Subject: 30 kVA isolation transformer

Hello,

We re-equip workshops in older plants where the supply is 600 V three-phase without a neutral and the new machines need 480Y/277 V. We need a floor-standing, dry-type isolation transformer, 30 kVA at 60 Hz. We expect to sell 1,000 a year.

The supply can sit up to 5% high or low, so an electrician must be able to correct for it in 2.5% steps with the power off. The voltage ratio must be within 0.5% at every setting. The law asks for 98.23% efficiency at 35% load, windings at 75 °C. The unit runs at full load all day in 40 °C air. It must withstand a 10 kV impulse, and a short circuit at its output for 2 s.

It stands in plant rooms and under open canopies. Rain slanting 45 degrees from the vertical must not get in through its openings, and a 12 mm finger must not reach anything live. People work nearby, so keep the hum to 45 dB(A).

It has to drop onto existing M10 floor anchors, 578 mm apart across the width and 254 mm front to back. The space is 680 mm wide, 600 mm deep and 900 mm high. Our lifting frame stops at 170 kg. We lift with two slings, down to 45 degrees from the horizontal, and want twice the weight held; the hooks need a 25 mm opening. Conduit is trade size 1 and 1 1/4 inch, and wires are 14 to 2 AWG, connected from the front.

The builder is a coil-winding and sheet-metal shop. It has one skilled welder, and no money for press tools for anything bigger than a hand. Factory cost must stay under 1,500 dollars.

Regards

---

**Iron and turns against the efficiency limit**

At 35% load the output is 10.5 kW, so 98.23% efficiency leaves 10,500 x (1/0.9823 - 1) = 189 W for all losses. That figure governs the core and the windings.

A delta input puts 600 V across each primary coil, at 30,000/3/600 = 16.7 A. I choose 3 V a turn: 200 primary turns, and 92 secondary turns for 276 V. The ratio is 200/92 = 2.174 against the ideal 2.165, which is 0.4% high. Taps at 190, 195, 200, 205 and 210 turns suit 570 to 630 V in 15 V steps.

A three-leg core with legs 70 x 115 mm, 96% of it steel, carries 3/(4.44 x 60 x 0.00773) = 1.46 T. A 60 mm leg and yoke would save mass, but the flux rises to 1.70 T, and beside the 11 mm clamp bolt holes in the yokes to about 2.1 T, where the steel is saturated. With 70 mm it is 1.73 T there, which I accept. The steel is grain-oriented, 0.23 mm thick, at most 0.99 W/kg at 1.5 T. Mitred corners keep the flux along the grain. The core weighs about 86 kg, so 85 W by the steel's figure; I allow up to 105 W for corners and holes.

Copper or aluminium? The windings need about 16 kg of aluminium. Copper of equal resistance weighs about 33 kg. At roughly 3 and 10 dollars a kilogram that adds some 280 dollars, nearly a fifth of the allowed cost, and 17 kg. Aluminium it is. The primary strip is 5.3 x 1.8 mm, so it runs at 1.75 A/mm2. I estimate 660 W in windings and leads at full load and 75 °C, hence 0.35² x 660 = 81 W at 35% load.

**Coils that breathe front and rear only**

Each coil is a 2 mm former, the secondary, a 1 mm barrier and the primary, 32 mm from leg to outer face. The windings need a cooling duct between them. A 20 mm duct all round would widen each window from 75 to 115 mm and the case by at least 80 mm, past the 578 mm anchor spacing. So the ducts are only at front and rear, held open by pultruded sticks. In the windows the windings lie close, and at least 9 mm stays open between neighbouring coils.

The ducts also set the impedance, about 3.5%. A short circuit then drives 16.7/0.035 = 480 A through the primary, or 50 A/mm2, which heats the strip by roughly 90 K in 2 s. The coils also push endways. I allow 1 kN on each end block, to be proved by a short-circuit test. Two blocks sit at each end of each coil. The outermost stand beyond the yokes, so 5 mm steel bridges between the clamps carry them. Four tie plates join upper and lower clamps and share 6 kN, 1.5 kN each.

Four M8 bolts squeeze each yoke between 5 mm angle clamps. At 8 Nm each gives 5 kN, an average of 20,000/(360 x 70) = 0.8 MPa. Glass sleeves, and an insulating washer under each nut, stop bolts and clamps from forming a closed turn.

**Air in, rain out**

Hot, the unit gives off about 945 W. Air warmed by 50 K carries that away at 17 litres a second. It enters through 152 slots in the base and leaves through 76 in each cover; both sets open about 430 cm2. The throat is the gap beneath the case, only 23 mm high under the covers and about 295 cm2 in all, so the air moves at about 0.6 m/s there.

Two rows of outlet slots in an upright front, with their tops at the same height, would be open to rain from about 40 degrees. I lean the top of each cover inward by 40 degrees and let the lid overhang it by 56 mm. The lid then shades the lowest slot end up to about 55 degrees. All slots are 9.5 mm wide, so a 12 mm finger cannot enter.

**Case, feet and connections**

With one welder, the case is bolted. He is needed for about 25 small aluminium joints in each unit: taps, leads and the neutral bar. Covers, sides and base are 1.5 mm steel, turret-punched and folded, with one slot tool for all vents. Lid, feet, clamps, bridges, ties, clamp bond and eyes are laser-cut, and folded where needed. No panel needs a die. Core strips are sheared, notched and pierced. The taps and terminal pads get small bending dies; rubber, felt and the windows of the mica pads are cut with cheap steel-rule dies.

Two Z-shaped feet of 3 mm steel reach out to the anchors and inward to a shelf 150 mm up. The core rests there on four rubber pads, 40 mm square and 10 mm thick, with rubber bushes and washers round the bolts so that no rigid metal carries the hum across. A flexible strap earths a front clamp past the rubber. Paint is no earth path and would cut off the core and the other three clamps, so clamps, bridges, ties and brackets are zinc-plated, and the strap's seat is masked from the varnish. The tie plates bond upper to lower clamps. A clamp bond, 25 x 3 mm steel under two tie nuts, joins front to rear and conducts about as well as the strap's 8.4 mm2 of copper. It crosses beyond the core's end, as the bridges do: a ring of such crossings holds all three legs, whose fluxes cancel, or none, so it closes no turn round the core. An M5 cup-point screw, tapped into the strapped clamp, bites through the coating of the yoke's outermost strip and earths the core at one spot. Contact from the strap to the core and the rear clamps is to be tested.

The core sits 52 mm behind the case's middle, which gives the front to the electrician. A glass-polyester board 15 mm thick carries seven terminals above the conduit knockouts. Lugs are sawn from an extrusion, with an 8.2 mm bore for 2 AWG. Bolted aluminium contacts get large washers: 7 kN over 222 mm2 is 32 MPa, low enough for soft metal, and conical washers keep the load up. Three cables move between the taps.

I buy fasteners, clinch nuts, ring terminals and wire. Serrated screws and bolts bite through the powder coat and bond the panels.

**Order of assembly**

Wind the coils, weld the taps and band them down. Stack the legs and lower yoke, clamp them, drive in the core screw, lower the coils on, lace in the upper yoke, and fit clamps, ties and clamp bond. Mask the strap's seat, varnish and bake this as one block, then fit board, leads and cables. Bolt base, feet and sides together, lower the core in from above and fasten it through the open front and rear. Add the lid, then the eyes outside it. Last, hook each cover's slope through slits in the sides and swing its foot home.

**Check against the brief**

- Ratio: met, 0.4% at all five settings, with little to spare. Steps of 2.5% over 5% each way: met.
- Efficiency: to be tested. The sum is 105 + 81 = 186 W against 189 W; the margin is thin, so every core needs a loss test.
- Full load at 40 °C, 10 kV impulse, short circuit, 45 dB(A): to be tested.
- Rain at 45 degrees: met by geometry. Spray at 60 degrees, which the specified IP23 includes, would reach the lowest 7 mm or so of the slots. That stays open: the lid's front and rear edges must hang about 9 mm lower, and the covers must still hook in beneath them.
- Finger: met, 9.5 mm slots.
- Size: 610 x 527 x 816 mm over feet, lid and eyes, within the limits. But the lid reaches 316 mm ahead of the anchors' middle, so their place in the 600 mm depth is to be checked with the buyer. If they are centred in it, the lid stands out by 316 - 300 = 16 mm, and the anchor holes must move forward by as much, in toes lengthened at the front. The feet's walls and the core must stay, as the conduit and the terminals need the room ahead of them. Mass: met, about 151 kg.
- Anchors: met, 12.7 mm holes on 578 x 254 mm. Conduit and wire: met, 35 and 44 mm knockouts and 8.2 mm bores, reached from the front.
- Lifting: each eye takes 2.1 kN. The eye reaches about 266 MPa against 355 MPa and has the 25 mm hole. The slings also press the eyes against the thin lid, so the lift as a whole is to be tested.
- Cost: not costed. Aluminium windings, a bolted case and the lack of large press tools serve it.
- Shop limits: met for press tools. Cutting the 70 x 210 mm mica pads in one stroke would need a steel-rule die longer than a hand, so they are sheared to size, and their windows cut one at a time with a small die. Welding: only at electrical joints, but 25 x 1,000 = 25,000 of them a year fall to one welder, about 100 each working day. That he can keep up isn't shown; the joints have to be timed.

design.py (build123d, millimetres) builds the pieces and their assembly, and ends with product, the parts list, where each made piece names the folder of its shop programs. Its other words: joins: how the copies of a body hold; order: each copy with the way it comes from, and how far; yearly: how many are made in a year; spec: the ratings, loads, sizes and flows of such a product; tools: tool points with their payload; harnesses: wires and cables with their ends, holds and runs, cut to length. Part 1 of 2:

FILE: design.py
"""Ventilated dry-type isolation transformer: 30 kVA, 60 Hz, 600 V delta to 480Y/277 V, aluminium windings."""
from math import cos, radians, sin

from build123d import *


# Stock; every bend has an inside radius of one thickness
SHEET, PLATE, CLAMP_T = 1.5, 3, 5
RELIEF, CORNER_GAP = 2 * SHEET, 0.5  # the lid's corners keep a notch and a gap, not closed
CLEAR = {6: 8, 8: 9, 10: 11}  # clearance holes by thread; those of the case screws take up the lid's play
HEX = {6: (10, 4, 5.2), 8: (13, 5.3, 6.8), 10: (16, 6.4, 8.4)}  # across flats, head, nut
FLANGED = {6: (8, 12, 1, 5), 8: (13, 17.9, 1.2, 8), 10: (15, 21.8, 1.5, 10)}  # across flats, flange, its thickness, height
WASHER_BORE = {6: 6.4, 8: 8.4, 10: 10.5}
WASHER_T = {6: 1.6, 8: 2, 10: 2.5}  # ISO 7093, three diameters across
SPRING_D, SPRING_T = {6: 14, 8: 18}, {6: 1.5, 8: 2}  # DIN 6796
SIDES = (-1, 1)
ON_FACE = (Align.CENTER, Align.CENTER, Align.MIN)
UNDER_FACE = (Align.CENTER, Align.CENTER, Align.MAX)

# Rating; the breaker or fuses that protect it are upstream, outside the product
VA, HZ = 30000, 60
PRIMARY_V, SECONDARY_V = 600, 277  # across one winding
PRIMARY_A, SECONDARY_A = round(VA / 3 / PRIMARY_V, 1), round(VA / 3 / SECONDARY_V, 1)
RATED_TURNS, SECONDARY_TURNS = 200, 92  # 3 V a turn, 1.46 T
TAP_TURNS = (210, 205, 200, 195, 190)  # from the lowest tap up, for 630 to 570 V

# Lid and sides
CASE_W, CASE_D, CASE_Z, SIDE_FLANGE = 521, 412, 25, 20.5
CASE_X = CASE_W / 2
LID_D, LID_H, HEIGHT = 527, 26, 773
LID_PLAY = 0.5  # for the powder coat and the bends' scatter; the sides' free tops spring out to the screws
LID_W = CASE_W + 2 * (LID_PLAY + SHEET)
LID_SCREW_Y, LID_SCREW_DROP = 152, 13
SIDE_TOP = HEIGHT - 2 * SHEET
CLINCH_HOLE = 8.7  # for self-clinching M6 nuts
KNOCKOUTS = ((-124, 104, 44), (-179, 84, 35))  # y, z, diameter: 1 1/4 and 1 inch conduit, below all live parts
KNOCKOUT_STEP = 0.8

# Covers; the rear one is like the front one
COVER_W, COVER_Z, KNEE_Z = 514, 23, 666
COVER_SCREW_X, COVER_SCREW_Z = 249, (122, 262, 642)
SLOPE_L, SLOPE_ANGLE = 128, 40
SLIT_Z, SLIT_H = KNEE_Z + 1.5, 7  # the slope passes through the sides' flanges and reaches from wall to wall
SLIT_L = SIDE_FLANGE - 2 * SHEET
COVER_SWING = 30  # a cover is hooked in with its foot swung out
SLOT_W, SLOT_L, SLOT_R = 9.5, 30, 1
SLOT_PITCH, SLOT_COUNT, SLOT_START = 12.7, 38, 35
SLOT_ROWS, ROW_PITCH = 2, 36

# Lifting eyes; under slanted slings they lean on the lid, which spreads them
EYE_W, EYE_T, EYE_TOP, EYE_Y, EYE_R = 50, 5, 816, 30, 3
EYE_HOLE, EYE_HOLE_DROP = 25, 22
EYE_L, EYE_BOLT_DROPS = 230, (140, 210)

FOOT_L, FOOT_Y, FOOT_TOE = 294, 52, 305
ANCHOR_D, ANCHOR_X, ANCHOR_PITCH = 12.7, 289, 254  # for M10 or 3/8 inch floor anchors
FOOT_H, FOOT_SHELF = 150, 200
FOOT_BOLT_PITCH, FOOT_BOLT_Z = 240, (45, 120)
FOOT_X = CASE_X - SHEET - PLATE / 2
PAN_W, PAN_D, PAN_H = 2 * FOOT_X - PLATE, CASE_D - 6, 35
PAN_SLOT_PITCH, PAN_SLOT_COUNT = (22, 42), (19, 8)  # air inlet
EARTH_BAR_Y, PAN_STUD_AT = -178, (-228, -150)

# Core, mitred at 45 degrees
LEG_W, STACK, WINDOW_W, WINDOW_H = 70, 115, 75, 250
LEG_PITCH = LEG_W + WINDOW_W
CORE_STRIP_T = 0.23  # grade M3, 0.99 W/kg at most at 1.5 T and 60 Hz
LAP, BOOKS = 10, 23  # the joints lap every two strips; drawn in books of 5 mm
ISOLATOR_W, ISOLATOR_T, ISOLATOR_R, ISOLATOR_X, ISOLATOR_OUT = 40, 10, 3, 224, 30
ISOLATOR_Y = STACK / 2 + ISOLATOR_OUT
CUSHION_D, CUSHION_T, RUBBER_HOLE = 30, 5, 10
CORE_Z = FOOT_H + ISOLATOR_T + LEG_W + WINDOW_H / 2
YOKE_OFF = (WINDOW_H + LEG_W) / 2
CLAMP_L, CLAMP_FLANGE, CLAMP_STUD_X, MOUNT_HOLE = 496, 50, -170, 20
# Four M8 bolts pin each yoke to its clamps; at 8 Nm, 5 kN each, they squeeze it with 0.8 MPa
CLAMP_BOLT_PITCH, CLAMP_BOLT_COUNT, YOKE_HOLE = 76, 4, 11
CLAMP_GRIP = STACK + 2 * CLAMP_T
# A sleeve and a washer under the nut insulate each bolt; its head earths it
SLEEVE_D, SLEEVE_WALL, SLEEVE_PLAY, COLLAR_D, COLLAR_T = 10.5, 1, 0.4, 28, 3
SLEEVE_L = CLAMP_GRIP + COLLAR_T - 2 * SLEEVE_PLAY
TIE_W, TIE_X, TIE_END = 25, 234, 15
BOND_H, BOND_DROP = 30, 18  # the clamp bond's height, and its back's depth below the tie bolts
CORE_SCREW, CORE_SCREW_L, CORE_SCREW_POINT = 5, 10, 1.25  # earths the core; all clamps are tapped, the strapped one has the screw
CORE_SCREW_X = -CLAMP_BOLT_PITCH

# Coils: each ring is given by its distance from the leg
LEG_PLAY, FORMER_T, SECONDARY_T, BARRIER_T, PRIMARY_T = 1, 2, 13, 1, 15
FORMER_H, BARRIER_H, WINDING_H, FORMER_R = 246, 230, 210, 1
WEDGE_W = 50
DUCT, STICK_W, STICK_PITCH, STICK_COUNT = 20, 8, 20, 4  # the ducts cool, and set the impedance to 3.5%
SECONDARY_IN = LEG_PLAY + FORMER_T
BARRIER_IN = SECONDARY_IN + SECONDARY_T
PRIMARY_IN = BARRIER_IN + BARRIER_T
PRIMARY_OUT = PRIMARY_IN + PRIMARY_T
COIL_FRONT = STACK / 2 + DUCT + PRIMARY_OUT
PRIMARY_STRIP = (5.3, 1.8)  # five full layers and a short outer one, which carries the taps
BLOCK_W, BLOCK_L, GROOVE_W, GROOVE_H = 25, 126, 3, 11
FELT_T, FELT_GAP = 6, 5  # squeezed felt takes up the coils' scatter in height
BLOCK_H = (WINDOW_H - WINDING_H) / 2 - FELT_GAP
BLOCK_X = LEG_W / 2 + BARRIER_IN + BARRIER_T / 2
BRIDGE_X = LEG_PITCH + BLOCK_X
BRIDGE_W, BRIDGE_EAR, BRIDGE_PLAY = 28, 8, 0.5
BRIDGE_SPAN = CLAMP_GRIP + 2 * BRIDGE_PLAY
TAP_T, TAP_W, TAP_FOOT, TAP_L, TAP_HOLE_OUT = 3, 20, 26, 28, 17
TAP_X, TAP_Z, TAP_STEP = 18, -66, 29  # five turns apart in the outer layer, right and left in turn
TAP_SPOTS = [((-1) ** i * TAP_X, TAP_Z + i * TAP_STEP) for i in range(len(TAP_TURNS))]
TAP_RISE, TAP_WINDOW = 2, (24, 7)  # a tapped turn is raised through a window of the mica pad
BAND_W, BAND_T = 20, 1
LEAD_X = 22  # where the leads leave a coil

# Terminals
BRACKET_L, BRACKET_H, BRACKET_OUT, BRACKET_IN = 125, 40, 18, 14
BOARD_H, BOARD_T, BOARD_BEVEL, TERMINAL_PITCH = 40, 15, 4, 60
TERMINALS = ("X1", "H1", "X2", "X0", "H2", "X3", "H3")
TERMINAL_X = {mark: (i - len(TERMINALS) // 2) * TERMINAL_PITCH for i, mark in enumerate(TERMINALS)}
PHASES = [mark for mark in TERMINALS if mark != "X0"]
STUD_HOLE = 6.4  # lug M6
PAD_W, PAD_T, PAD_TAIL, NEUTRAL_TAIL, LUG_DROP = 25, 5, 50, 78, 30
RING_D, RING_T, RING_L, CRIMP_D, CRIMP_L, ANGLED_OUT, ANGLED_H = 15, 1, 21, 7, 9, 14, 14
LINK_BACK = 31  # the tap cable's ring has a stud of its own, with no plastic in the grip
PAD_TOP = BOARD_H / 2 + PAD_T  # the tail lies on the board's edge, so the pad can't turn
NEUTRAL_L, NEUTRAL_W, NEUTRAL_T, NEUTRAL_BACK = 315, 20, 3, 73  # in front of the coils, where a torch reaches
LUG_W, LUG_L, LUG_H, LUG_BARREL, LUG_TONGUE, LUG_END = 20, 37, 22, 18, 4, 9
LUG_BORE, LUG_BORE_Z, LUG_SCREW, LUG_SCREW_L = 8.2, 9, 10, 16  # for 14 to 2 AWG; the screw spans the bore
LUG_THREAD_Z, LUG_PILOT, LUG_PILOT_Z = 7, 8.5, 4.5  # where the thread and its drilled hole end
DOG_D, DOG_L = 7, 2.5  # the screw's point reaches past the thread's end to the floor of the bore
LUG_RIB, RIB_PLAY = 3, 0.4  # the rib hooks under the pad's end, so the lug can't turn
LUG_MOUTH = LUG_END - LUG_L
LUG_SCREW_Y = LUG_MOUTH + LUG_BARREL / 2
PAD_DROP = LUG_DROP - LUG_MOUTH - LUG_RIB - RIB_PLAY
NEUTRAL_WAYS = 2  # load neutral and bonding jumper
EARTH_WAYS = 4  # supply earth, load earth, electrode conductor and bonding jumper
EARTH_BAR_L, EARTH_BOLT_PITCH = (EARTH_WAYS + 2) * LUG_W, (EARTH_WAYS + 1) * LUG_W
TAPE_Z, TAPE_OUT = (-93, -77), 4.5  # where the long and the short tap cables are taped to the coils
LOOP_L = 220  # of a tap cable, from its tape to any of the five taps


def row(pitch, count):
    return [(i - (count - 1) / 2) * pitch for i in range(count)]


def channel_line(width, height):
    """Middle line of a sheet channel with these outside sizes, its back on the x axis."""
    x = (width - SHEET) / 2
    return [(-x, height), (-x, SHEET / 2), (x, SHEET / 2), (x, height)]


def pad_line(tail):
    return [(-PAD_T / 2, -PAD_DROP), (-PAD_T / 2, PAD_TOP - PAD_T / 2), (tail, PAD_TOP - PAD_T / 2)]


# Middle lines of the bent sections
SLOPE = Plane((0, -SHEET / 2, KNEE_Z), (1, 0, 0), (0, -cos(radians(SLOPE_ANGLE)), sin(radians(SLOPE_ANGLE))))
COVER_LINE = [(-SHEET / 2, COVER_Z), (-SHEET / 2, KNEE_Z), tuple(SLOPE.from_local_coords((0, SLOPE_L)))[1:]]
SIDE_LINE = channel_line(CASE_D, SIDE_FLANGE)
FOOT_LINE = [(FOOT_TOE, PLATE / 2), (FOOT_X, PLATE / 2), (FOOT_X, FOOT_H - PLATE / 2), (FOOT_SHELF, FOOT_H - PLATE / 2)]
CLAMP_LINE = [(-CLAMP_T / 2, LEG_W / 2), (-CLAMP_T / 2, (CLAMP_T - LEG_W) / 2), (-CLAMP_FLANGE, (CLAMP_T - LEG_W) / 2)]
BRACKET_LINE = [(-BRACKET_IN, -PLATE / 2), (BRACKET_OUT - PLATE / 2, -PLATE / 2),
                (BRACKET_OUT - PLATE / 2, PLATE / 2 - BRACKET_L), (-BRACKET_IN, PLATE / 2 - BRACKET_L)]
TAP_LINE = [(-TAP_L, TAP_FOOT - TAP_T / 2), (-TAP_T / 2, TAP_FOOT - TAP_T / 2), (-TAP_T / 2, 0)]
BOND_LINE = [(end * (STACK / 2 - 1.5 * PLATE), z)
             for end, z in ((-1, BOND_H), (-1, PLATE / 2), (1, PLATE / 2), (1, BOND_H))]

# Holes in sheet pieces: a point on the sheet, the hole's axis, its diameter
X, Y, Z = Vector(1, 0, 0), Vector(0, 1, 0), Vector(0, 0, 1)
FOOT_BOLTS = [(end * FOOT_BOLT_PITCH / 2, z) for z in FOOT_BOLT_Z for end in SIDES]
LID_HOLES = [((s * LID_W / 2, end * LID_SCREW_Y, LID_SCREW_DROP), X, CLEAR[6]) for s in SIDES for end in SIDES]
PAN_HOLES = [((s * PAN_W / 2, FOOT_Y + y, z - CASE_Z), X, CLEAR[8]) for s in SIDES for y, z in FOOT_BOLTS[:2]]
PAN_HOLES += [((x, EARTH_BAR_Y, 0), Z, STUD_HOLE) for x in row(EARTH_BOLT_PITCH, 2)] + [((*PAN_STUD_AT, 0), Z, STUD_HOLE)]
COVER_HOLES = [((s * COVER_SCREW_X, -SHEET, z), Y, CLEAR[6]) for s in SIDES for z in COVER_SCREW_Z]
FOOT_HOLES = [((FOOT_X, y, z), X, CLEAR[8]) for y, z in FOOT_BOLTS]
FOOT_HOLES += [((ANCHOR_X, end * ANCHOR_PITCH / 2, 0), Z, ANCHOR_D) for end in SIDES]
FOOT_HOLES += [((ISOLATOR_X, end * ISOLATOR_Y, FOOT_H), Z, CLEAR[10]) for end in SIDES]
EYE_HOLES = [((0, -EYE_HOLE_DROP, 0), Z, EYE_HOLE)] + [((0, -drop, 0), Z, CLEAR[10]) for drop in EYE_BOLT_DROPS]
CLAMP_BOLTS = row(CLAMP_BOLT_PITCH, CLAMP_BOLT_COUNT)
CLAMP_HOLES = [((x, 0, 0), Y, YOKE_HOLE) for x in CLAMP_BOLTS] + [((s * TIE_X, 0, 0), Y, CLEAR[8]) for s in SIDES]
CLAMP_HOLES += [((x, -ISOLATOR_OUT, -LEG_W / 2), Z, d)
                for x, d in ((ISOLATOR_X, MOUNT_HOLE), (CLAMP_STUD_X, STUD_HOLE), (-ISOLATOR_X, MOUNT_HOLE))]
CLAMP_HOLES += [((CORE_SCREW_X, 0, 0), Y, CORE_SCREW)]
TIE_HOLES = [((0, end * YOKE_OFF, 0), Z, CLEAR[8]) for end in SIDES]
BOND_HOLES = [((0, end * (STACK / 2 - PLATE), BOND_DROP), Y, CLEAR[8]) for end in SIDES]
BRACKET_HOLES = [((0, y, 0), Y, CLEAR[8]) for y in (0, -BRACKET_L)]
TAP_HOLES = [((0, -TAP_HOLE_OUT, TAP_FOOT), Z, STUD_HOLE)]
PAD_HOLES = [((0, 0, z), Y, STUD_HOLE) for z in (-LUG_DROP, 0)] + [((0, LINK_BACK, PAD_TOP), Z, STUD_HOLE)]
BOARD_HOLES = [(x, STUD_HOLE) for x in TERMINAL_X.values()] + [(s * TIE_X, CLEAR[8]) for s in SIDES]
VENT_MIDDLE = (0, SLOT_START + (SLOT_L + (SLOT_ROWS - 1) * ROW_PITCH) / 2)
NUT_HOLES = [((end * LID_SCREW_Y, HEIGHT - LID_SCREW_DROP, SHEET), Z, CLINCH_HOLE) for end in SIDES]
NUT_HOLES += [((end * (CASE_D / 2 - SHEET), z, CASE_X - COVER_SCREW_X), -end * X, CLINCH_HOLE)
              for end in SIDES for z in COVER_SCREW_Z]


def side_holes(hand):
    """A side lies on its outer face with y upward; hand is -1 on the left and 1 on the right."""
    bolts = [((-hand * (FOOT_Y + y), z, 0), Z, CLEAR[8]) for y, z in FOOT_BOLTS]
    return NUT_HOLES + bolts + [((-hand * EYE_Y, EYE_TOP - drop, 0), Z, CLEAR[10]) for drop in EYE_BOLT_DROPS]


def facing(point, way):
    return Plane(point, z_dir=way).location


def folded(line, thickness, plane, length):
    """Sheet bent along a middle line, reaching equally far to both sides of the plane."""
    with BuildPart() as sheet:
        with BuildSketch(plane):
            with BuildLine():
                FilletPolyline(*line, radius=1.5 * thickness)
            trace(line_width=thickness)
        extrude(amount=length / 2, both=True)
    return sheet.part


def pierce(holes):
    """Cuts holes through one wall of the piece that is being built."""
    for point, way, d in holes:
        with Locations(facing(point, way)):
            Cylinder(d / 2, 4 * PLATE, mode=Mode.SUBTRACT)


def tray(width, depth, height):
    """Sheet with four edges turned up."""
    with BuildPart() as sheet:
        add(folded(channel_line(width, height), SHEET, Plane.XZ, depth - 2 * RELIEF))
        add(folded(channel_line(depth, height), SHEET, Plane.YZ, width - 2 * RELIEF))
    return sheet.part


def girth(off, duct):
    """Width, depth and corner radius of a coil, so far off the leg, drawn out at front and rear by the duct."""
    return LEG_W + 2 * off, STACK + 2 * (off + duct), FORMER_R + off - LEG_PLAY


def ring(inside, build, height, duct=0):
    """One layer of a coil."""
    with BuildPart() as layer:
        with BuildSketch():
            RectangleRounded(*girth(inside + build, duct))
            RectangleRounded(*girth(inside, duct), mode=Mode.SUBTRACT)
        extrude(amount=height / 2, both=True)
    return layer.part


def packet(outline):
    """A stack of like core strips, shifted to and fro so that each book bridges the joints of the next."""
    with BuildPart() as strips:
        for i in range(BOOKS):
            with BuildSketch(Plane.XZ.offset(STACK * (i / BOOKS - 0.5))):
                Polygon(*outline((-1) ** i * LAP / 2), align=None)
        extrude(amount=STACK / BOOKS)
    return strips.part


def wire_ways(ways, y):
    """Cuts a row of wire bores, each with the tapped hole of its screw, in the piece that is being built."""
    with Locations([(x, y) for x in row(LUG_W, ways)]):
        with Locations(facing((0, 0, LUG_BORE_Z), Y)):
            Cylinder(LUG_BORE / 2, LUG_BARREL, mode=Mode.SUBTRACT)
        for z, d in ((LUG_THREAD_Z, LUG_SCREW), (LUG_PILOT_Z, LUG_PILOT)):
            with Locations((0, 0, z)):
                Cylinder(d / 2, LUG_H, align=ON_FACE, mode=Mode.SUBTRACT)


def make_lid():
    with BuildPart() as lid:
        add(tray(LID_W, LID_D, LID_H))
        with BuildSketch(Plane.XY.offset(RELIEF)):  # the front and rear edges lap the corners
            with GridLocations(0, LID_D - SHEET, 1, 2):
                Rectangle(LID_W, SHEET)
            with GridLocations(LID_W - SHEET, 0, 2, 1):
                Rectangle(SHEET, LID_D - 2 * (SHEET + CORNER_GAP))
        extrude(amount=LID_H - RELIEF)
        pierce(LID_HOLES)
    return lid.part


def make_base_pan():
    with BuildPart() as pan:
        add(tray(PAN_W, PAN_D, PAN_H))
        pierce(PAN_HOLES)
        with BuildSketch():
            with GridLocations(*PAN_SLOT_PITCH, *PAN_SLOT_COUNT):
                RectangleRounded(SLOT_W, SLOT_L, SLOT_R)
        extrude(amount=SHEET, mode=Mode.SUBTRACT)
    return pan.part


def make_cover():
    with BuildPart() as cover:
        add(folded(COVER_LINE, SHEET, Plane.YZ, COVER_W))
        pierce(COVER_HOLES)
        with BuildSketch(SLOPE):
            with Locations(VENT_MIDDLE), GridLocations(SLOT_PITCH, ROW_PITCH, SLOT_COUNT, SLOT_ROWS):
                RectangleRounded(SLOT_W, SLOT_L, SLOT_R)
        extrude(amount=SHEET, both=True, mode=Mode.SUBTRACT)
    return cover.part


def side(hand):
    with BuildPart() as panel:
        add(folded(SIDE_LINE, SHEET, Plane.XZ.offset(-(CASE_Z + SIDE_TOP) / 2), SIDE_TOP - CASE_Z))
        pierce(side_holes(hand))
        with Locations((0, SLIT_Z, SIDE_FLANGE)):
            Box(CASE_D, SLIT_H, SLIT_L, align=UNDER_FACE, mode=Mode.SUBTRACT)
        for y, z, d in KNOCKOUTS:
            with Locations((-hand * y, z)):
                Cylinder(d / 2, SHEET + KNOCKOUT_STEP, align=ON_FACE)
                Cylinder(d / 2, KNOCKOUT_STEP, align=ON_FACE, mode=Mode.SUBTRACT)
    return panel.part


def make_left_side():
    return side(-1)


def make_right_side():
    return side(1)


def make_foot():
    with BuildPart() as foot:
        add(folded(FOOT_LINE, PLATE, Plane.XZ, FOOT_L))
        pierce(FOOT_HOLES)
    return foot.part


def make_lifting_eye():
    with BuildPart() as eye:
        with BuildSketch():
            RectangleRounded(EYE_W, EYE_L, EYE_R, align=(Align.CENTER, Align.MAX))
        extrude(amount=EYE_T)
        pierce(EYE_HOLES)
    return eye.part


def make_yoke():
    """The lower yoke, notched for the middle leg; the upper one is the same, turned over."""
    half = LEG_W / 2
    strip = [(-LEG_PITCH - half, -half), (LEG_PITCH + half, -half), (LEG_PITCH - half, half),
             (half, half), (0, 0), (-half, half), (half - LEG_PITCH, half)]
    with BuildPart() as yoke:
        add(packet(lambda shift: [(x + shift, z) for x, z in strip]))
        with Locations([facing((x, 0, 0), Y) for x in CLAMP_BOLTS]):
            Hole(YOKE_HOLE / 2)
    return yoke.part


def make_outer_leg():
    half = LEG_W / 2
    strip = [(half, -YOKE_OFF - half), (half, YOKE_OFF + half), (-half, YOKE_OFF - half), (-half, half - YOKE_OFF)]
    return packet(lambda shift: [(x, z + shift) for x, z in strip])


def make_middle_leg():
    x, z = LEG_W / 2, WINDOW_H / 2
    return packet(lambda shift: [(shift, -YOKE_OFF), (x, -z - shift), (x, z - shift),
                                 (-shift, YOKE_OFF), (-x, z + shift), (-x, shift - z)])


def make_core_clamp():
    with BuildPart() as clamp:
        add(folded(CLAMP_LINE, CLAMP_T, Plane.YZ, CLAMP_L))
        pierce(CLAMP_HOLES)
        with Locations([(s * BRIDGE_X, -CLAMP_T / 2, LEG_W / 2) for s in SIDES]):
            Box(BRIDGE_W + BRIDGE_PLAY, CLAMP_T, CLAMP_T, align=UNDER_FACE, mode=Mode.SUBTRACT)
    return clamp.part


def make_block_bridge():
    """Lies in the notches of two clamps and carries a coil block beyond the yoke's end; its ears keep it there."""
    with BuildPart() as bridge:
        with BuildSketch():
            Rectangle(BRIDGE_W, BRIDGE_SPAN)
            with Locations((BRIDGE_EAR / 2, 0)), GridLocations(0, BRIDGE_SPAN + BRIDGE_EAR, 1, 2):
                Rectangle(BRIDGE_W + BRIDGE_EAR, BRIDGE_EAR)
        extrude(amount=CLAMP_T)
    return bridge.part


def make_bolt_sleeve():
    return make_washer(SLEEVE_D - 2 * SLEEVE_WALL, SLEEVE_D, SLEEVE_L)


def make_insulating_washer():
    return make_washer(YOKE_HOLE, COLLAR_D, COLLAR_T)


def make_tie_plate():
    with BuildPart() as tie:
        Box(TIE_W, 2 * (YOKE_OFF + TIE_END), PLATE, align=ON_FACE)
        pierce(TIE_HOLES)
    return tie.part


def make_clamp_bond():
    """Bonds the front clamps to the rear ones, beyond the core's end."""
    with BuildPart() as bond:
        add(folded(BOND_LINE, PLATE, Plane.YZ, TIE_W))
        pierce(BOND_HOLES)
    return bond.part


def make_coil_former():
    return ring(LEG_PLAY, FORMER_T, FORMER_H)


def make_secondary_winding():
    return ring(SECONDARY_IN, SECONDARY_T, WINDING_H)


def make_barrier():
    return ring(BARRIER_IN, BARRIER_T, BARRIER_H, DUCT)


def make_primary_winding():
    with BuildPart() as winding:
        add(ring(PRIMARY_IN, PRIMARY_T, WINDING_H, DUCT))
        with BuildSketch(Plane.XZ.offset(COIL_FRONT)):  # the tapped turns, raised and bared as they are wound
            with Locations(TAP_SPOTS):
                Rectangle(TAP_W, PRIMARY_STRIP[0])
        extrude(amount=TAP_RISE)
    return winding.part


def make_coil_wedge():
    with BuildPart() as wedge:
        Box(WEDGE_W, LEG_PLAY, FORMER_H)
    return wedge.part


def make_duct_stick():
    with BuildPart() as stick:
        Box(STICK_W, DUCT, BARRIER_H)
    return stick.part


def make_coil_block():
    """Bears on the ends of both windings; the barrier stands in its groove."""
    with BuildPart() as block:
        Box(BLOCK_W, BLOCK_L, BLOCK_H, align=UNDER_FACE)
        Box(GROOVE_W, BLOCK_L, GROOVE_H, align=UNDER_FACE, mode=Mode.SUBTRACT)
    return block.part


def make_block_felt():
    with BuildPart() as felt:
        Box(BLOCK_W, BLOCK_L, FELT_T, align=ON_FACE)
    return felt.part


def make_tap():
    with BuildPart() as tap:
        add(folded(TAP_LINE, TAP_T, Plane.YZ, TAP_W))
        pierce(TAP_HOLES)
    return tap.part


def make_tap_pad():
    """Backs the taps' feet, and keeps them and the welding arc off the other turns."""
    with BuildPart() as pad:
        with BuildSketch():
            Rectangle(LEG_W, WINDING_H)
            with Locations(TAP_SPOTS):
                Rectangle(*TAP_WINDOW, mode=Mode.SUBTRACT)
        extrude(amount=TAP_RISE)
    return pad.part


def make_tap_band():
    """Glass tape, wound taut round the coil and over a tap's foot, so that the weld takes no spanner's force."""
    with BuildSketch() as bound:
        RectangleRounded(*girth(PRIMARY_OUT, DUCT))
        for x, width, height in ((0, LEG_W, TAP_RISE), (TAP_X, TAP_W, TAP_RISE + TAP_T)):
            with Locations((x, -COIL_FRONT)):
                Rectangle(width, 2 * height)
        make_hull()
    with BuildPart() as band:
        with BuildSketch():
            offset(bound.sketch, BAND_T, kind=Kind.INTERSECTION)
            add(bound.sketch, mode=Mode.SUBTRACT)
        extrude(amount=BAND_W / 2, both=True)
    return band.part


def make_board_bracket():
    with BuildPart() as bracket:
        add(folded(BRACKET_LINE, PLATE, Plane.XY, BRACKET_H))
        pierce(BRACKET_HOLES)
    return bracket.part


def make_terminal_board():
    with BuildPart() as board:
        with BuildSketch(Plane.XZ):
            Rectangle(CLAMP_L, BOARD_H)
            for x, d in BOARD_HOLES:
                with Locations((x, 0)):
                    Circle(d / 2, mode=Mode.SUBTRACT)
        extrude(amount=-BOARD_T)
        chamfer(board.edges().group_by(Axis.Z)[-1].sort_by(Axis.Y)[0], BOARD_BEVEL)  # clears the pads' bends
    return board.part


def make_terminal_pad(tail=PAD_TAIL):
    with BuildPart() as pad:
        add(folded(pad_line(tail), PAD_T, Plane.YZ, PAD_W))
        pierce(PAD_HOLES)
    return pad.part


def make_neutral_pad():
    return make_terminal_pad(NEUTRAL_TAIL)


def make_neutral_bar():
    with BuildPart() as bar:
        Box(NEUTRAL_L, NEUTRAL_W, NEUTRAL_T)
    return bar.part


def make_lug(ways=1):
    with BuildPart() as lug:
        with BuildSketch(Plane.YZ) as profile:
            Polygon((LUG_MOUTH, -LUG_RIB), (LUG_MOUTH + LUG_RIB, -LUG_RIB), (LUG_MOUTH + LUG_RIB, 0), (LUG_END, 0),
                    (LUG_END, LUG_TONGUE), (LUG_MOUTH + LUG_BARREL, LUG_TONGUE), (LUG_MOUTH + LUG_BARREL, LUG_H),
                    (LUG_MOUTH, LUG_H), align=None)
            fillet(profile.vertices(), 0.4)
        extrude(amount=ways * LUG_W / 2, both=True)
        Hole(STUD_HOLE / 2)
        wire_ways(ways, LUG_SCREW_Y)
    return lug.part


def make_neutral_lug():
    return make_lug(NEUTRAL_WAYS)


def make_earth_bar():
    with BuildPart() as bar:
        Box(EARTH_BAR_L, LUG_BARREL, LUG_H, align=ON_FACE)
        with GridLocations(EARTH_BOLT_PITCH, 0, 2, 1):
            Hole(STUD_HOLE / 2)
        wire_ways(EARTH_WAYS, 0)
    return bar.part


def make_isolator():
    with BuildPart() as pad:
        with BuildSketch():
            RectangleRounded(ISOLATOR_W, ISOLATOR_W, ISOLATOR_R)
            Circle(RUBBER_HOLE / 2, mode=Mode.SUBTRACT)
        extrude(amount=ISOLATOR_T)
    return pad.part


def make_isolator_washer():
    return make_washer(RUBBER_HOLE, CUSHION_D, CUSHION_T)


def make_isolator_bush():
    return make_washer(RUBBER_HOLE, MOUNT_HOLE, CLAMP_T)


def make_ring_terminal(mouth, barrel):
    with BuildPart() as terminal:
        with BuildSketch():
            Circle(RING_D / 2)
            Rectangle(mouth.position.X, CRIMP_D - RING_T, align=(Align.MIN, Align.CENTER))
            Circle(STUD_HOLE / 2, mode=Mode.SUBTRACT)
        extrude(amount=RING_T)
        with Locations(mouth):
            Cylinder(CRIMP_D / 2, barrel, align=UNDER_FACE)
    return terminal.part


def make_washer(bore, outside, thickness):
    with BuildPart() as washer:
        Cylinder(outside / 2, thickness, align=ON_FACE)
        Hole(bore / 2)
    return washer.part


def make_bolt(d, length):
    with BuildPart() as bolt:
        with BuildSketch():
            RegularPolygon(HEX[d][0] / 2, 6, major_radius=False)
        extrude(amount=HEX[d][1])
        Cylinder(d / 2, length, align=UNDER_FACE)
    return bolt.part


def make_nut(d, insert=0):
    with BuildPart() as nut:
        with BuildSketch():
            RegularPolygon(HEX[d][0] / 2, 6, major_radius=False)
        extrude(amount=HEX[d][2])
        Cylinder(0.7 * d, HEX[d][2] + insert, align=ON_FACE)
        Hole(d / 2)
    return nut.part


def flanged_hexagon(d):
    flats, flange, rim, height = FLANGED[d]
    with BuildPart() as head:
        with BuildSketch():
            RegularPolygon(flats / 2, 6, major_radius=False)
        extrude(amount=height)
        Cylinder(flange / 2, rim, align=ON_FACE)
    return head.part


def make_flange_nut(d):
    with BuildPart() as nut:
        add(flanged_hexagon(d))
        Hole(d / 2)
    return nut.part


def make_flange_bolt(d, length):
    with BuildPart() as bolt:
        add(flanged_hexagon(d))
        Cylinder(d / 2, length, align=UNDER_FACE)
    return bolt.part


def make_clinch_nut():
    with BuildPart() as nut:
        Cylinder(5.5, 4, align=ON_FACE)
        Cylinder(CLINCH_HOLE / 2, 0.9, align=UNDER_FACE)
        Hole(3)
    return nut.part


def make_case_screw():
    """Slotted hexagon washer head, M6 x 10."""
    with BuildPart() as screw:
        add(make_flange_bolt(6, 10))
        with BuildSketch(screw.faces().sort_by(Axis.Z)[-1]):
            Rectangle(1.6, 12)
        extrude(amount=-2, mode=Mode.SUBTRACT)
    return screw.part


def make_wire_screw():
    """ISO 4028 M10 x 16, with a short dog point."""
    with BuildPart() as screw:
        Cylinder(LUG_SCREW / 2, LUG_SCREW_L - DOG_L, align=UNDER_FACE)
        Cylinder(DOG_D / 2, LUG_SCREW_L, align=UNDER_FACE)
        with BuildSketch():
            RegularPolygon(2.5, 6, major_radius=False)
        extrude(amount=-6, mode=Mode.SUBTRACT)
    return screw.part


def make_core_screw():
    """ISO 4029 M5 x 10, with a cup point."""
    with BuildPart() as screw:
        Cylinder(CORE_SCREW / 2, CORE_SCREW_L - CORE_SCREW_POINT, align=UNDER_FACE)
        Cylinder(CORE_SCREW / 4, CORE_SCREW_L, align=UNDER_FACE)
        with BuildSketch():
            RegularPolygon(1.25, 6, major_radius=False)
        extrude(amount=-3, mode=Mode.SUBTRACT)
    return screw.part


def above(seat, height):
    return seat * Pos(0, 0, height)


def behind(seat, grip):
    """The far face of what a bolt on this seat grips."""
    return seat * Pos(0, 0, -grip) * Rot(180, 0, 0)


# Places of the copies
AS_IS, TURNED, UPENDED = Location(), Rot(0, 0, 180), Rot(0, 180, 0)
CORE = Pos(0, FOOT_Y, CORE_Z)
PANELS = [Plane((s * CASE_X, 0, 0), -s * Y, -s * X).location for s in SIDES]
COVERS = [turn * Pos(0, -CASE_D / 2, 0) for turn in (AS_IS, TURNED)]
EYES = [Plane((s * (CASE_X + WASHER_T[10]), EYE_Y, EYE_TOP), s * Y, s * X).location for s in SIDES]
YOKES = [CORE * turn * Pos(0, 0, -YOKE_OFF) for turn in (AS_IS, UPENDED)]
CLAMPS = [yoke * turn * Pos(0, -STACK / 2, 0) for turn in (AS_IS, TURNED) for yoke in YOKES]
TIES = [CORE * turn * Pos(s * TIE_X, -STACK / 2, 0) * Rot(-90, 0, 0) for turn in (AS_IS, TURNED) for s in SIDES]
ISOLATORS = [Pos(s * ISOLATOR_X, FOOT_Y + end * ISOLATOR_Y, FOOT_H) for end in SIDES for s in SIDES]
COILS = [CORE * Pos(i * LEG_PITCH, 0, 0) for i in (-1, 0, 1)]
STICKS = [coil * at for coil in COILS for at in GridLocations(STICK_PITCH, STACK + 2 * BARRIER_IN + DUCT, STICK_COUNT, 2)]
WEDGES = [coil * at for coil in COILS for at in GridLocations(0, STACK + LEG_PLAY, 1, 2)]
BLOCKS = [coil * Pos(s * BLOCK_X, 0, 0) * turn * Pos(0, 0, -WINDING_H / 2) for turn in (AS_IS, UPENDED) for coil in COILS for s in SIDES]
BRIDGES = [yoke * turn * Pos(BRIDGE_X, 0, LEG_W / 2 - CLAMP_T) for yoke in YOKES for turn in (TURNED, AS_IS)]
RATED_TAP = TAP_TURNS.index(RATED_TURNS)
TAP_PADS = [coil * Plane.XZ.offset(COIL_FRONT).location for coil in COILS]
TAPS = [coil * Pos(x, -COIL_FRONT - TAP_RISE, z) for coil in COILS for x, z in TAP_SPOTS]
BANDS = [coil * Pos(0, 0, z + BAND_W / 2) * (AS_IS if x > 0 else UPENDED) for coil in COILS for x, z in TAP_SPOTS]
BRACKETS = [CLAMPS[0] * turn * Pos(TIE_X, -CLAMP_T, 0) for turn in (UPENDED, AS_IS)]
BOARD = CLAMPS[0] * Pos(0, -CLAMP_T - BRACKET_L - BOARD_T, 0)
PADS = {mark: BOARD * Pos(TERMINAL_X[mark], 0, 0) for mark in (*PHASES, "X0")}
LUGS = [pad * Pos(0, -PAD_T, -LUG_DROP) * Rot(90, 0, 0) for pad in PADS.values()]
NEUTRAL = BOARD * Pos(0, NEUTRAL_BACK, PAD_TOP - PAD_T - NEUTRAL_T / 2)
EARTH_BAR = Pos(0, EARTH_BAR_Y, CASE_Z + SHEET)
WAYS = [lug * Pos(0, LUG_SCREW_Y) for lug in LUGS[:-1]] + [LUGS[-1] * Pos(x, LUG_SCREW_Y) for x in row(LUG_W, NEUTRAL_WAYS)]
WAYS += [EARTH_BAR * Pos(x, 0) for x in row(LUG_W, EARTH_WAYS)]
SCREW_OPEN = LUG_BORE_Z + LUG_BORE / 2 + LUG_SCREW_L  # backed out for the installer's wire

# Seats of screw heads
COVER_SEATS = [cover * facing(point, -Y) for cover in COVERS for point, _, _ in COVER_HOLES]
LID_SEATS = [facing((s * LID_W / 2, end * LID_SCREW_Y, HEIGHT - LID_SCREW_DROP), s * X) for s in SIDES for end in SIDES]
FOOT_SEATS = [(facing((s * CASE_X, FOOT_Y + y, z), s * X), SHEET + PLATE + (SHEET if z < CASE_Z + PAN_H else 0))
              for s in SIDES for y, z in FOOT_BOLTS]
EYE_SEATS = [eye * Pos(0, -drop, EYE_T) for eye in EYES for drop in EYE_BOLT_DROPS]
CLAMP_SEATS = [clamp * facing((x, -CLAMP_T, 0), -Y) for clamp in CLAMPS[:2] for x in CLAMP_BOLTS]
COLLAR_SEATS = [behind(seat, CLAMP_GRIP + COLLAR_T) for seat in CLAMP_SEATS]
TIE_SEATS = [(bracket * facing((0, -PLATE, 0), -Y), CLAMP_T + 2 * PLATE) for bracket in BRACKETS]
TIE_SEATS += [(clamp * facing((s * TIE_X, -CLAMP_T, 0), -Y), CLAMP_T + PLATE) for clamp in CLAMPS[1:] for s in SIDES]
TIE_NUTS = [behind(seat, grip + (PLATE if seat.position.X < 0 and seat.position.Z < CORE_Z else 0))
            for seat, grip in TIE_SEATS]  # the two at the lower left also hold the clamp bond
BOARD_SEATS = [BOARD * facing((s * TIE_X, 0, 0), -Y) for s in SIDES]
CUSHIONS = [above(seat, ISOLATOR_T + CLAMP_T) for seat in ISOLATORS]

# Bolted contacts: the face on the nut's side, and the grip below it. Large washers spread 7 kN to 32 MPa on the aluminium
PAD_CONTACTS = [(pad * facing((0, -PAD_T, 0), -Y), PAD_T + BOARD_T) for pad in PADS.values()]
LUG_CONTACTS = [(behind(lug, PAD_T), PAD_T + LUG_TONGUE) for lug in LUGS]
BAR_CONTACTS = [(EARTH_BAR * Pos(x, 0, LUG_H), LUG_H + SHEET) for x in row(EARTH_BOLT_PITCH, 2)]
TAP_CONTACTS = [(tap * Pos(0, -TAP_HOLE_OUT, TAP_FOOT), TAP_T) for tap in TAPS[RATED_TAP::len(TAP_TURNS)]]
LINK_CONTACTS = [(PADS[f"H{n}"] * Pos(0, LINK_BACK, PAD_TOP), PAD_T) for n in (1, 2, 3)]
EARTH_CONTACTS = [(CLAMPS[0] * Pos(CLAMP_STUD_X, -ISOLATOR_OUT, CLAMP_T - LEG_W / 2), CLAMP_T),
                  (Pos(*PAN_STUD_AT, CASE_Z + SHEET), SHEET)]
PLAIN_CONTACTS, RING_CONTACTS = PAD_CONTACTS + LUG_CONTACTS + BAR_CONTACTS, TAP_CONTACTS + EARTH_CONTACTS + LINK_CONTACTS
RING_TURNS = (-135, -45, -45, -90, 45, 0, 0, -90)
RINGS = [face * Rot(0, 0, turn) for (face, _), turn in zip(RING_CONTACTS, RING_TURNS)]
STRAIGHT_RINGS, ANGLED_RINGS = RINGS[:-len(LINK_CONTACTS)], RINGS[-len(LINK_CONTACTS):]
STRAIGHT_MOUTH, ANGLED_MOUTH = facing((RING_L, 0, (CRIMP_D + RING_T) / 2), X), Pos(ANGLED_OUT, 0, ANGLED_H)
HEAD_SEATS = [behind(*contact) for contact in PLAIN_CONTACTS + RING_CONTACTS]
NUT_SEATS = [face for face, _ in PLAIN_CONTACTS] + [above(at, RING_T) for at in RINGS]


def contact_bolts(contacts):
    return [behind(face, grip + WASHER_T[6]) for face, grip in contacts]

if __name__ == "__main__":
    foot, cover, eye, screw = make_foot(), make_cover(), make_lifting_eye(), make_case_screw()
    yoke, leg, clamp, tie = make_yoke(), make_outer_leg(), make_core_clamp(), make_tie_plate()
    stick, block, tap, band = make_duct_stick(), make_coil_block(), make_tap(), make_tap_band()
    pad, lug, nut_6, nut_8, bolt_8 = make_terminal_pad(), make_lug(), make_nut(6), make_flange_nut(8), make_bolt(8, 25)
    washer = {d: make_washer(WASHER_BORE[d], 3 * d, t) for d, t in WASHER_T.items()}
    spring = {d: make_washer(WASHER_BORE[d], SPRING_D[d], t) for d, t in SPRING_T.items()}
    assembly = Compound(children=[
        Pos(0, 0, CASE_Z) * make_base_pan(),  # Base pan-1
        *[Pos(0, FOOT_Y, 0) * turn * foot for turn in (TURNED, AS_IS)],  # Foot
        PANELS[0] * make_left_side(),  # Left side-1
        PANELS[1] * make_right_side(),  # Right side-1
        *[at * facing(point, way) * make_clinch_nut() for at in PANELS for point, way, _ in NUT_HOLES],  # Clinch nut
        *[at * cover for at in COVERS],  # Cover
        Pos(0, 0, HEIGHT) * UPENDED * make_lid(),  # Lid-1
        *[seat * screw for seat in COVER_SEATS + LID_SEATS],  # Case screw
        *[seat * make_flange_bolt(8, 20) for seat, _ in FOOT_SEATS],  # Foot bolt
        *[behind(seat, grip) * nut_8 for seat, grip in FOOT_SEATS],  # Foot nut
        *[at * eye for at in EYES],  # Lifting eye
        *[seat * make_bolt(10, 25) for seat in EYE_SEATS],  # Lifting bolt
        *[behind(seat, EYE_T) * washer[10] for seat in EYE_SEATS],  # Spacing washer
        *[behind(seat, EYE_T + WASHER_T[10] + SHEET) * make_flange_nut(10) for seat in EYE_SEATS],  # Lifting nut
        *[at * yoke for at in YOKES],  # Yoke
        *[CORE * turn * Pos(LEG_PITCH, 0, 0) * leg for turn in (UPENDED, AS_IS)],  # Outer leg
        CORE * make_middle_leg(),  # Middle leg-1
        *[at * clamp for at in CLAMPS],  # Core clamp
        *[behind(seat, SLEEVE_PLAY) * make_bolt_sleeve() for seat in CLAMP_SEATS],  # Bolt sleeve
        *[behind(seat, CLAMP_GRIP) * make_insulating_washer() for seat in CLAMP_SEATS],  # Insulating washer
        *[seat * washer[8] for seat in CLAMP_SEATS + COLLAR_SEATS],  # Yoke washer
        *[above(seat, WASHER_T[8]) * make_bolt(8, 150) for seat in CLAMP_SEATS],  # Clamp bolt
        *[above(seat, WASHER_T[8]) * spring[8] for seat in COLLAR_SEATS],  # Clamp washer
        *[above(seat, WASHER_T[8] + SPRING_T[8]) * make_nut(8) for seat in COLLAR_SEATS],  # Clamp nut
        CLAMPS[0] * Pos(CORE_SCREW_X, -CORE_SCREW_L, 0) * Rot(90, 0, 0) * make_core_screw(),  # Core screw-1
        *[at * make_block_bridge() for at in BRIDGES],  # Block bridge
        *[at * tie for at in TIES],  # Tie plate
        CORE * Pos(-TIE_X, 0, -YOKE_OFF - BOND_DROP) * make_clamp_bond(),  # Clamp bond-1
        *[seat * bolt_8 for seat, _ in TIE_SEATS],  # Tie bolt
        *[at * nut_8 for at in TIE_NUTS],  # Tie nut
        *[at * make_coil_former() for at in COILS],  # Coil former
        *[at * make_secondary_winding() for at in COILS],  # Secondary winding
        *[at * stick for at in STICKS],  # Duct stick
        *[at * make_barrier() for at in COILS],  # Barrier
        *[at * make_primary_winding() for at in COILS],  # Primary winding
        *[at * make_tap_pad() for at in TAP_PADS],  # Tap pad
        *[at * tap for at in TAPS],  # Tap
        *[at * band for at in BANDS],  # Tap band
        *[at * make_coil_wedge() for at in WEDGES],  # Coil wedge
        *[at * block for at in BLOCKS],  # Coil block
        *[above(at, -BLOCK_H - FELT_GAP) * make_block_felt() for at in BLOCKS],  # Block felt
        *[at * make_isolator() for at in ISOLATORS],  # Isolator
        *[above(at, ISOLATOR_T) * make_isolator_bush() for at in ISOLATORS],  # Isolator bush
        *[at * make_isolator_washer() for at in CUSHIONS],  # Isolator washer
        *[behind(at, PLATE) * make_bolt(10, 40) for at in ISOLATORS],  # Mount bolt
        *[above(at, CUSHION_T) * washer[10] for at in CUSHIONS],  # Mount washer
        *[above(at, CUSHION_T + WASHER_T[10]) * make_nut(10, insert=3) for at in CUSHIONS],  # Mount nut
        *[at * make_board_bracket() for at in BRACKETS],  # Board bracket
        BOARD * make_terminal_board(),  # Terminal board-1
        *[seat * washer[8] for seat in BOARD_SEATS],  # Board washer
        *[above(seat, WASHER_T[8]) * make_bolt(8, 30) for seat in BOARD_SEATS],  # Board bolt
        *[behind(seat, BOARD_T + PLATE) * nut_8 for seat in BOARD_SEATS],  # Board nut
        *[PADS[mark] * pad for mark in PHASES],  # Terminal pad
        PADS["X0"] * make_neutral_pad(),  # Neutral pad-1
        NEUTRAL * make_neutral_bar(),  # Neutral bar-1
        *[at * lug for at in LUGS[:-1]],  # Lug
        LUGS[-1] * make_neutral_lug(),  # Neutral lug-1
        EARTH_BAR * make_earth_bar(),  # Earth bar-1
        *[above(at, SCREW_OPEN) * make_wire_screw() for at in WAYS],  # Wire screw
        *[at * make_bolt(6, 35) for at in contact_bolts(PAD_CONTACTS)],  # Pad bolt
        *[at * make_bolt(6, 25) for at in contact_bolts(LUG_CONTACTS)],  # Lug bolt
        *[at * make_bolt(6, 35) for at in contact_bolts(BAR_CONTACTS)],  # Earth bolt
        *[at * make_bolt(6, 16) for at in contact_bolts(TAP_CONTACTS)],  # Tap stud
        *[at * make_bolt(6, 20) for at in contact_bolts(EARTH_CONTACTS)],  # Earth stud
        *[at * make_bolt(6, 20) for at in contact_bolts(LINK_CONTACTS)],  # Terminal stud
        *[at * make_ring_terminal(STRAIGHT_MOUTH, CRIMP_L) for at in STRAIGHT_RINGS],  # Ring terminal
        *[at * make_ring_terminal(ANGLED_MOUTH, ANGLED_H) for at in ANGLED_RINGS],  # Angled ring terminal
        *[seat * washer[6] for seat in HEAD_SEATS],  # Head washer
        *[seat * washer[6] for seat in NUT_SEATS],  # Nut washer
        *[above(seat, WASHER_T[6]) * spring[6] for seat in NUT_SEATS],  # Contact washer
        *[above(seat, WASHER_T[6] + SPRING_T[6]) * nut_6 for seat in NUT_SEATS],  # Contact nut
    ])


def copies(piece, first, last):
    return [f"{piece}-{n}" for n in range(first, last + 1)]


def put(piece, first, last, way, travel=40):
    return {"put": copies(piece, first, last), "from": way, "travel": travel}


def bring(piece, first, last, *path):
    return {"put": copies(piece, first, last), "path": path}


def tighten(first, last, *path):
    """Washers and nuts of bolted contacts."""
    return [bring(piece, first, last, *path) for piece in ("Nut washer", "Contact washer", "Contact nut")]


def bolt_yoke(first, last):
    rear = len(CLAMP_SEATS)
    return [put("Bolt sleeve", first, last, -Y, 160), put("Yoke washer", first, last, -Y), put("Clamp bolt", first, last, -Y, 160),
            put("Insulating washer", first, last, Y), put("Yoke washer", rear + first, rear + last, Y),
            put("Clamp washer", first, last, Y), put("Clamp nut", first, last, Y)]


def hook_in(n, out):
    """A cover's slope slides into the slits of the sides, and its foot swings home."""
    lean = radians(SLOPE_ANGLE + COVER_SWING)
    return {"put": [f"Cover-{n}"], "path": [(SLOPE_L + 80) * (sin(lean) * out - cos(lean) * Z)],
            "turn": {"at": spot(COVERS[n - 1], *SLOPE.origin), "axis": out.cross(Z), "angle": COVER_SWING}}


def coil_steps(n):
    sticks, taps = 2 * STICK_COUNT, len(TAP_TURNS)
    return {"group": f"coil {n}", "steps": [
        {"put": [f"Coil former-{n}"]},
        {"put": [f"Secondary winding-{n}"], "in_place": "wound"},
        put("Duct stick", (n - 1) * sticks + 1, n * sticks, Z, WINDOW_H),  # laid on while winding
        {"put": [f"Barrier-{n}"], "in_place": "wound"},
        {"put": [f"Primary winding-{n}"], "in_place": "wound"},
        put("Tap pad", n, n, -Y), put("Tap", (n - 1) * taps + 1, n * taps, -Y),
        {"put": copies("Tap band", (n - 1) * taps + 1, n * taps), "in_place": "wound"}]}


def side_steps(name, hand, n):
    return {"group": name, "steps": [
        {"put": [f"{name}-1"]}, put("Clinch nut", n, n + 1, -hand * X),
        bring("Clinch nut", n + 2, n + 4, -hand * 20 * Y, -hand * 40 * X),
        bring("Clinch nut", n + 5, n + 7, hand * 20 * Y, -hand * 40 * X)]}


def made(material, finish, *names):
    return {name: {"folder": name.lower().replace(" ", "_"), "material": material, "finish": finish} for name in names}


def bought(article, *names, **more):
    return {name: {"bought": article, **more} for name in names}


def threaded(d, pitch, reach):
    """A plated fastener: a bolt's thread runs down from its bearing face, a nut's up."""
    return {"material": "bolt steel 23MnB4", "finish": "zinc steel",
            "threads": [{"male": reach < 0, "d": d, "pitch": pitch, "from": (0, 0, 0), "to": (0, 0, reach)}]}


def spot(place, x=0, y=0, z=0):
    return (place * Pos(x, y, z)).position


def wire(name, after, net, size, amps, start, end, length, way=()):
    return {"name": name, "after": after, "ends": {"a": start, "b": end},
            "runs": [["a", length, *way, "b"]], "wires": [[net, "a.1", "b.1", size, amps]]}


def ring_end(stud, ring, mouth):
    return {"on": stud, "drawn": ring, "by": "ring M6", "at": mouth.position, "out": mouth.z_axis.direction}


def straight_end(stud, n):
    return ring_end(stud, f"Ring terminal-{n}", STRAIGHT_RINGS[n - 1] * STRAIGHT_MOUTH)


def coil_end(winding, n, x, y):
    return {"on": f"{winding} winding-{n}", "by": "lead", "at": spot(COILS[n - 1], x, y, -WINDING_H / 2), "out": -Z}


def weld_end(copy, at):
    return {"on": copy, "by": "weld", "at": at, "out": Y + Z / 3}


def pad_end(mark):
    pad = f"Terminal pad-{PHASES.index(mark) + 1}" if mark in PHASES else "Neutral pad-1"
    return weld_end(pad, spot(PADS[mark], 0, PAD_TAIL, PAD_TOP))


def coil_leads(n, lengths):
    """Both windings have the same hand. Their starts go to H and X, the secondary's finish to the neutral (Dyn1)."""
    low, high = -STACK / 2 - SECONDARY_IN - SECONDARY_T / 2, PRIMARY_T / 2 - COIL_FRONT
    star = pad_end("X0") if n == 2 else weld_end("Neutral bar-1", spot(NEUTRAL, (n - 2) * LEG_PITCH, -NEUTRAL_W / 3, NEUTRAL_T / 2))
    return [
        wire(f"Neutral lead {n}", "@neutral", "X0", SECONDARY_LEAD, SECONDARY_A,
             coil_end("Secondary", n, 0, low), star, lengths[0]),
        wire(f"X{n} lead", "Terminal pad-1", f"X{n}", SECONDARY_LEAD, SECONDARY_A,
             coil_end("Secondary", n, -LEAD_X, low), pad_end(f"X{n}"), lengths[1]),
        wire(f"H{n} lead", "Terminal pad-1", f"H{n}", PRIMARY_LEAD, PRIMARY_A,
             coil_end("Primary", n, LEAD_X, high), pad_end(f"H{n}"), lengths[2])]


def tap_cable(n, *onward):
    """Closes the delta from coil n to the phase before it (Dyn1). It runs in a glass sleeve, and is bound with glass tape
    to the pad of each coil that it passes."""
    other, way, z = (3, 1, TAPE_Z[0]) if n == 1 else (n - 1, -1, TAPE_Z[1])
    via = ["a", LOOP_L, spot(TAP_PADS[n - 1], -way * 65, -30, 75), f"coil {n}", *onward, "b"]
    return {"name": f"Tap cable {n}", "after": "Angled ring terminal-1",
            "ends": {"a": straight_end(f"Tap stud-{n}", n),
                     "b": ring_end(f"Terminal stud-{other}", f"Angled ring terminal-{other}", ANGLED_RINGS[other - 1] * ANGLED_MOUTH)},
            "holds": {f"coil {i}": {"by": "tape", "on": f"Tap pad-{i}", "at": spot(pad, 0, z, TAP_RISE + TAPE_OUT), "along": way * X}
                      for i, pad in enumerate(TAP_PADS, 1) if f"coil {i}" in via},
            "runs": [{"via": via, "cover": "white sleeve"}], "wires": [[f"H{other}", "a.1", "b.1", TAP_CABLE, PRIMARY_A]]}


SECONDARY_LEAD, PRIMARY_LEAD = "25 mm2 white silicone 600 V aluminium", "10 mm2 brown silicone 600 V aluminium"
TAP_CABLE, EARTH_STRAP = "AWG8 black silicone 600 V", "AWG8 green-yellow silicone"

LEGS = ("Outer leg-1", "Middle leg-1", "Outer leg-2")
FELT_BEDS = ["Block bridge-1", *["Yoke-1"] * 4, "Block bridge-2", "Block bridge-4", *["Yoke-2"] * 4, "Block bridge-3"]
VARNISHED = [(leg, yoke) for leg in LEGS for yoke in copies("Yoke", 1, 2)]
VARNISHED += [(f"Coil wedge-{i + 1}", other) for i in range(len(WEDGES)) for other in (LEGS[i // 2], f"Coil former-{i // 2 + 1}")]
VARNISHED += zip(copies("Coil former", 1, 3), copies("Secondary winding", 1, 3))
VARNISHED += zip(copies("Barrier", 1, 3) + copies("Tap pad", 1, 3), copies("Primary winding", 1, 3) * 2)
VARNISHED += [(f"{piece}-{i + 1}", f"{bed}-{i // len(TAP_TURNS) + 1}")
              for i in range(len(TAPS)) for piece, bed in (("Tap", "Tap pad"), ("Tap band", "Primary winding"))]
VARNISHED += [(f"Duct stick-{i + 1}", f"{wall}-{i // (2 * STICK_COUNT) + 1}")
              for i in range(len(STICKS)) for wall in ("Secondary winding", "Barrier")]
VARNISHED += [(f"Coil block-{i + 1}", f"{winding} winding-{i // 2 % 3 + 1}")
              for i in range(len(BLOCKS)) for winding in ("Secondary", "Primary")]
VARNISHED += [(f"Block felt-{n}", other) for n, bed in enumerate(FELT_BEDS, 1) for other in (f"Coil block-{n}", bed)]
# TIG welds: the untinned end of a tap's foot to its raised turn, and the neutral bar to its pad
WELDED = [(f"Tap-{i + 1}", f"Primary winding-{i // len(TAP_TURNS) + 1}") for i in range(len(TAPS))]
WELDED += [("Neutral bar-1", "Neutral pad-1")]
CLINCHED = zip(copies("Clinch nut", 1, 16), ["Left side-1"] * len(NUT_HOLES) + ["Right side-1"] * len(NUT_HOLES))
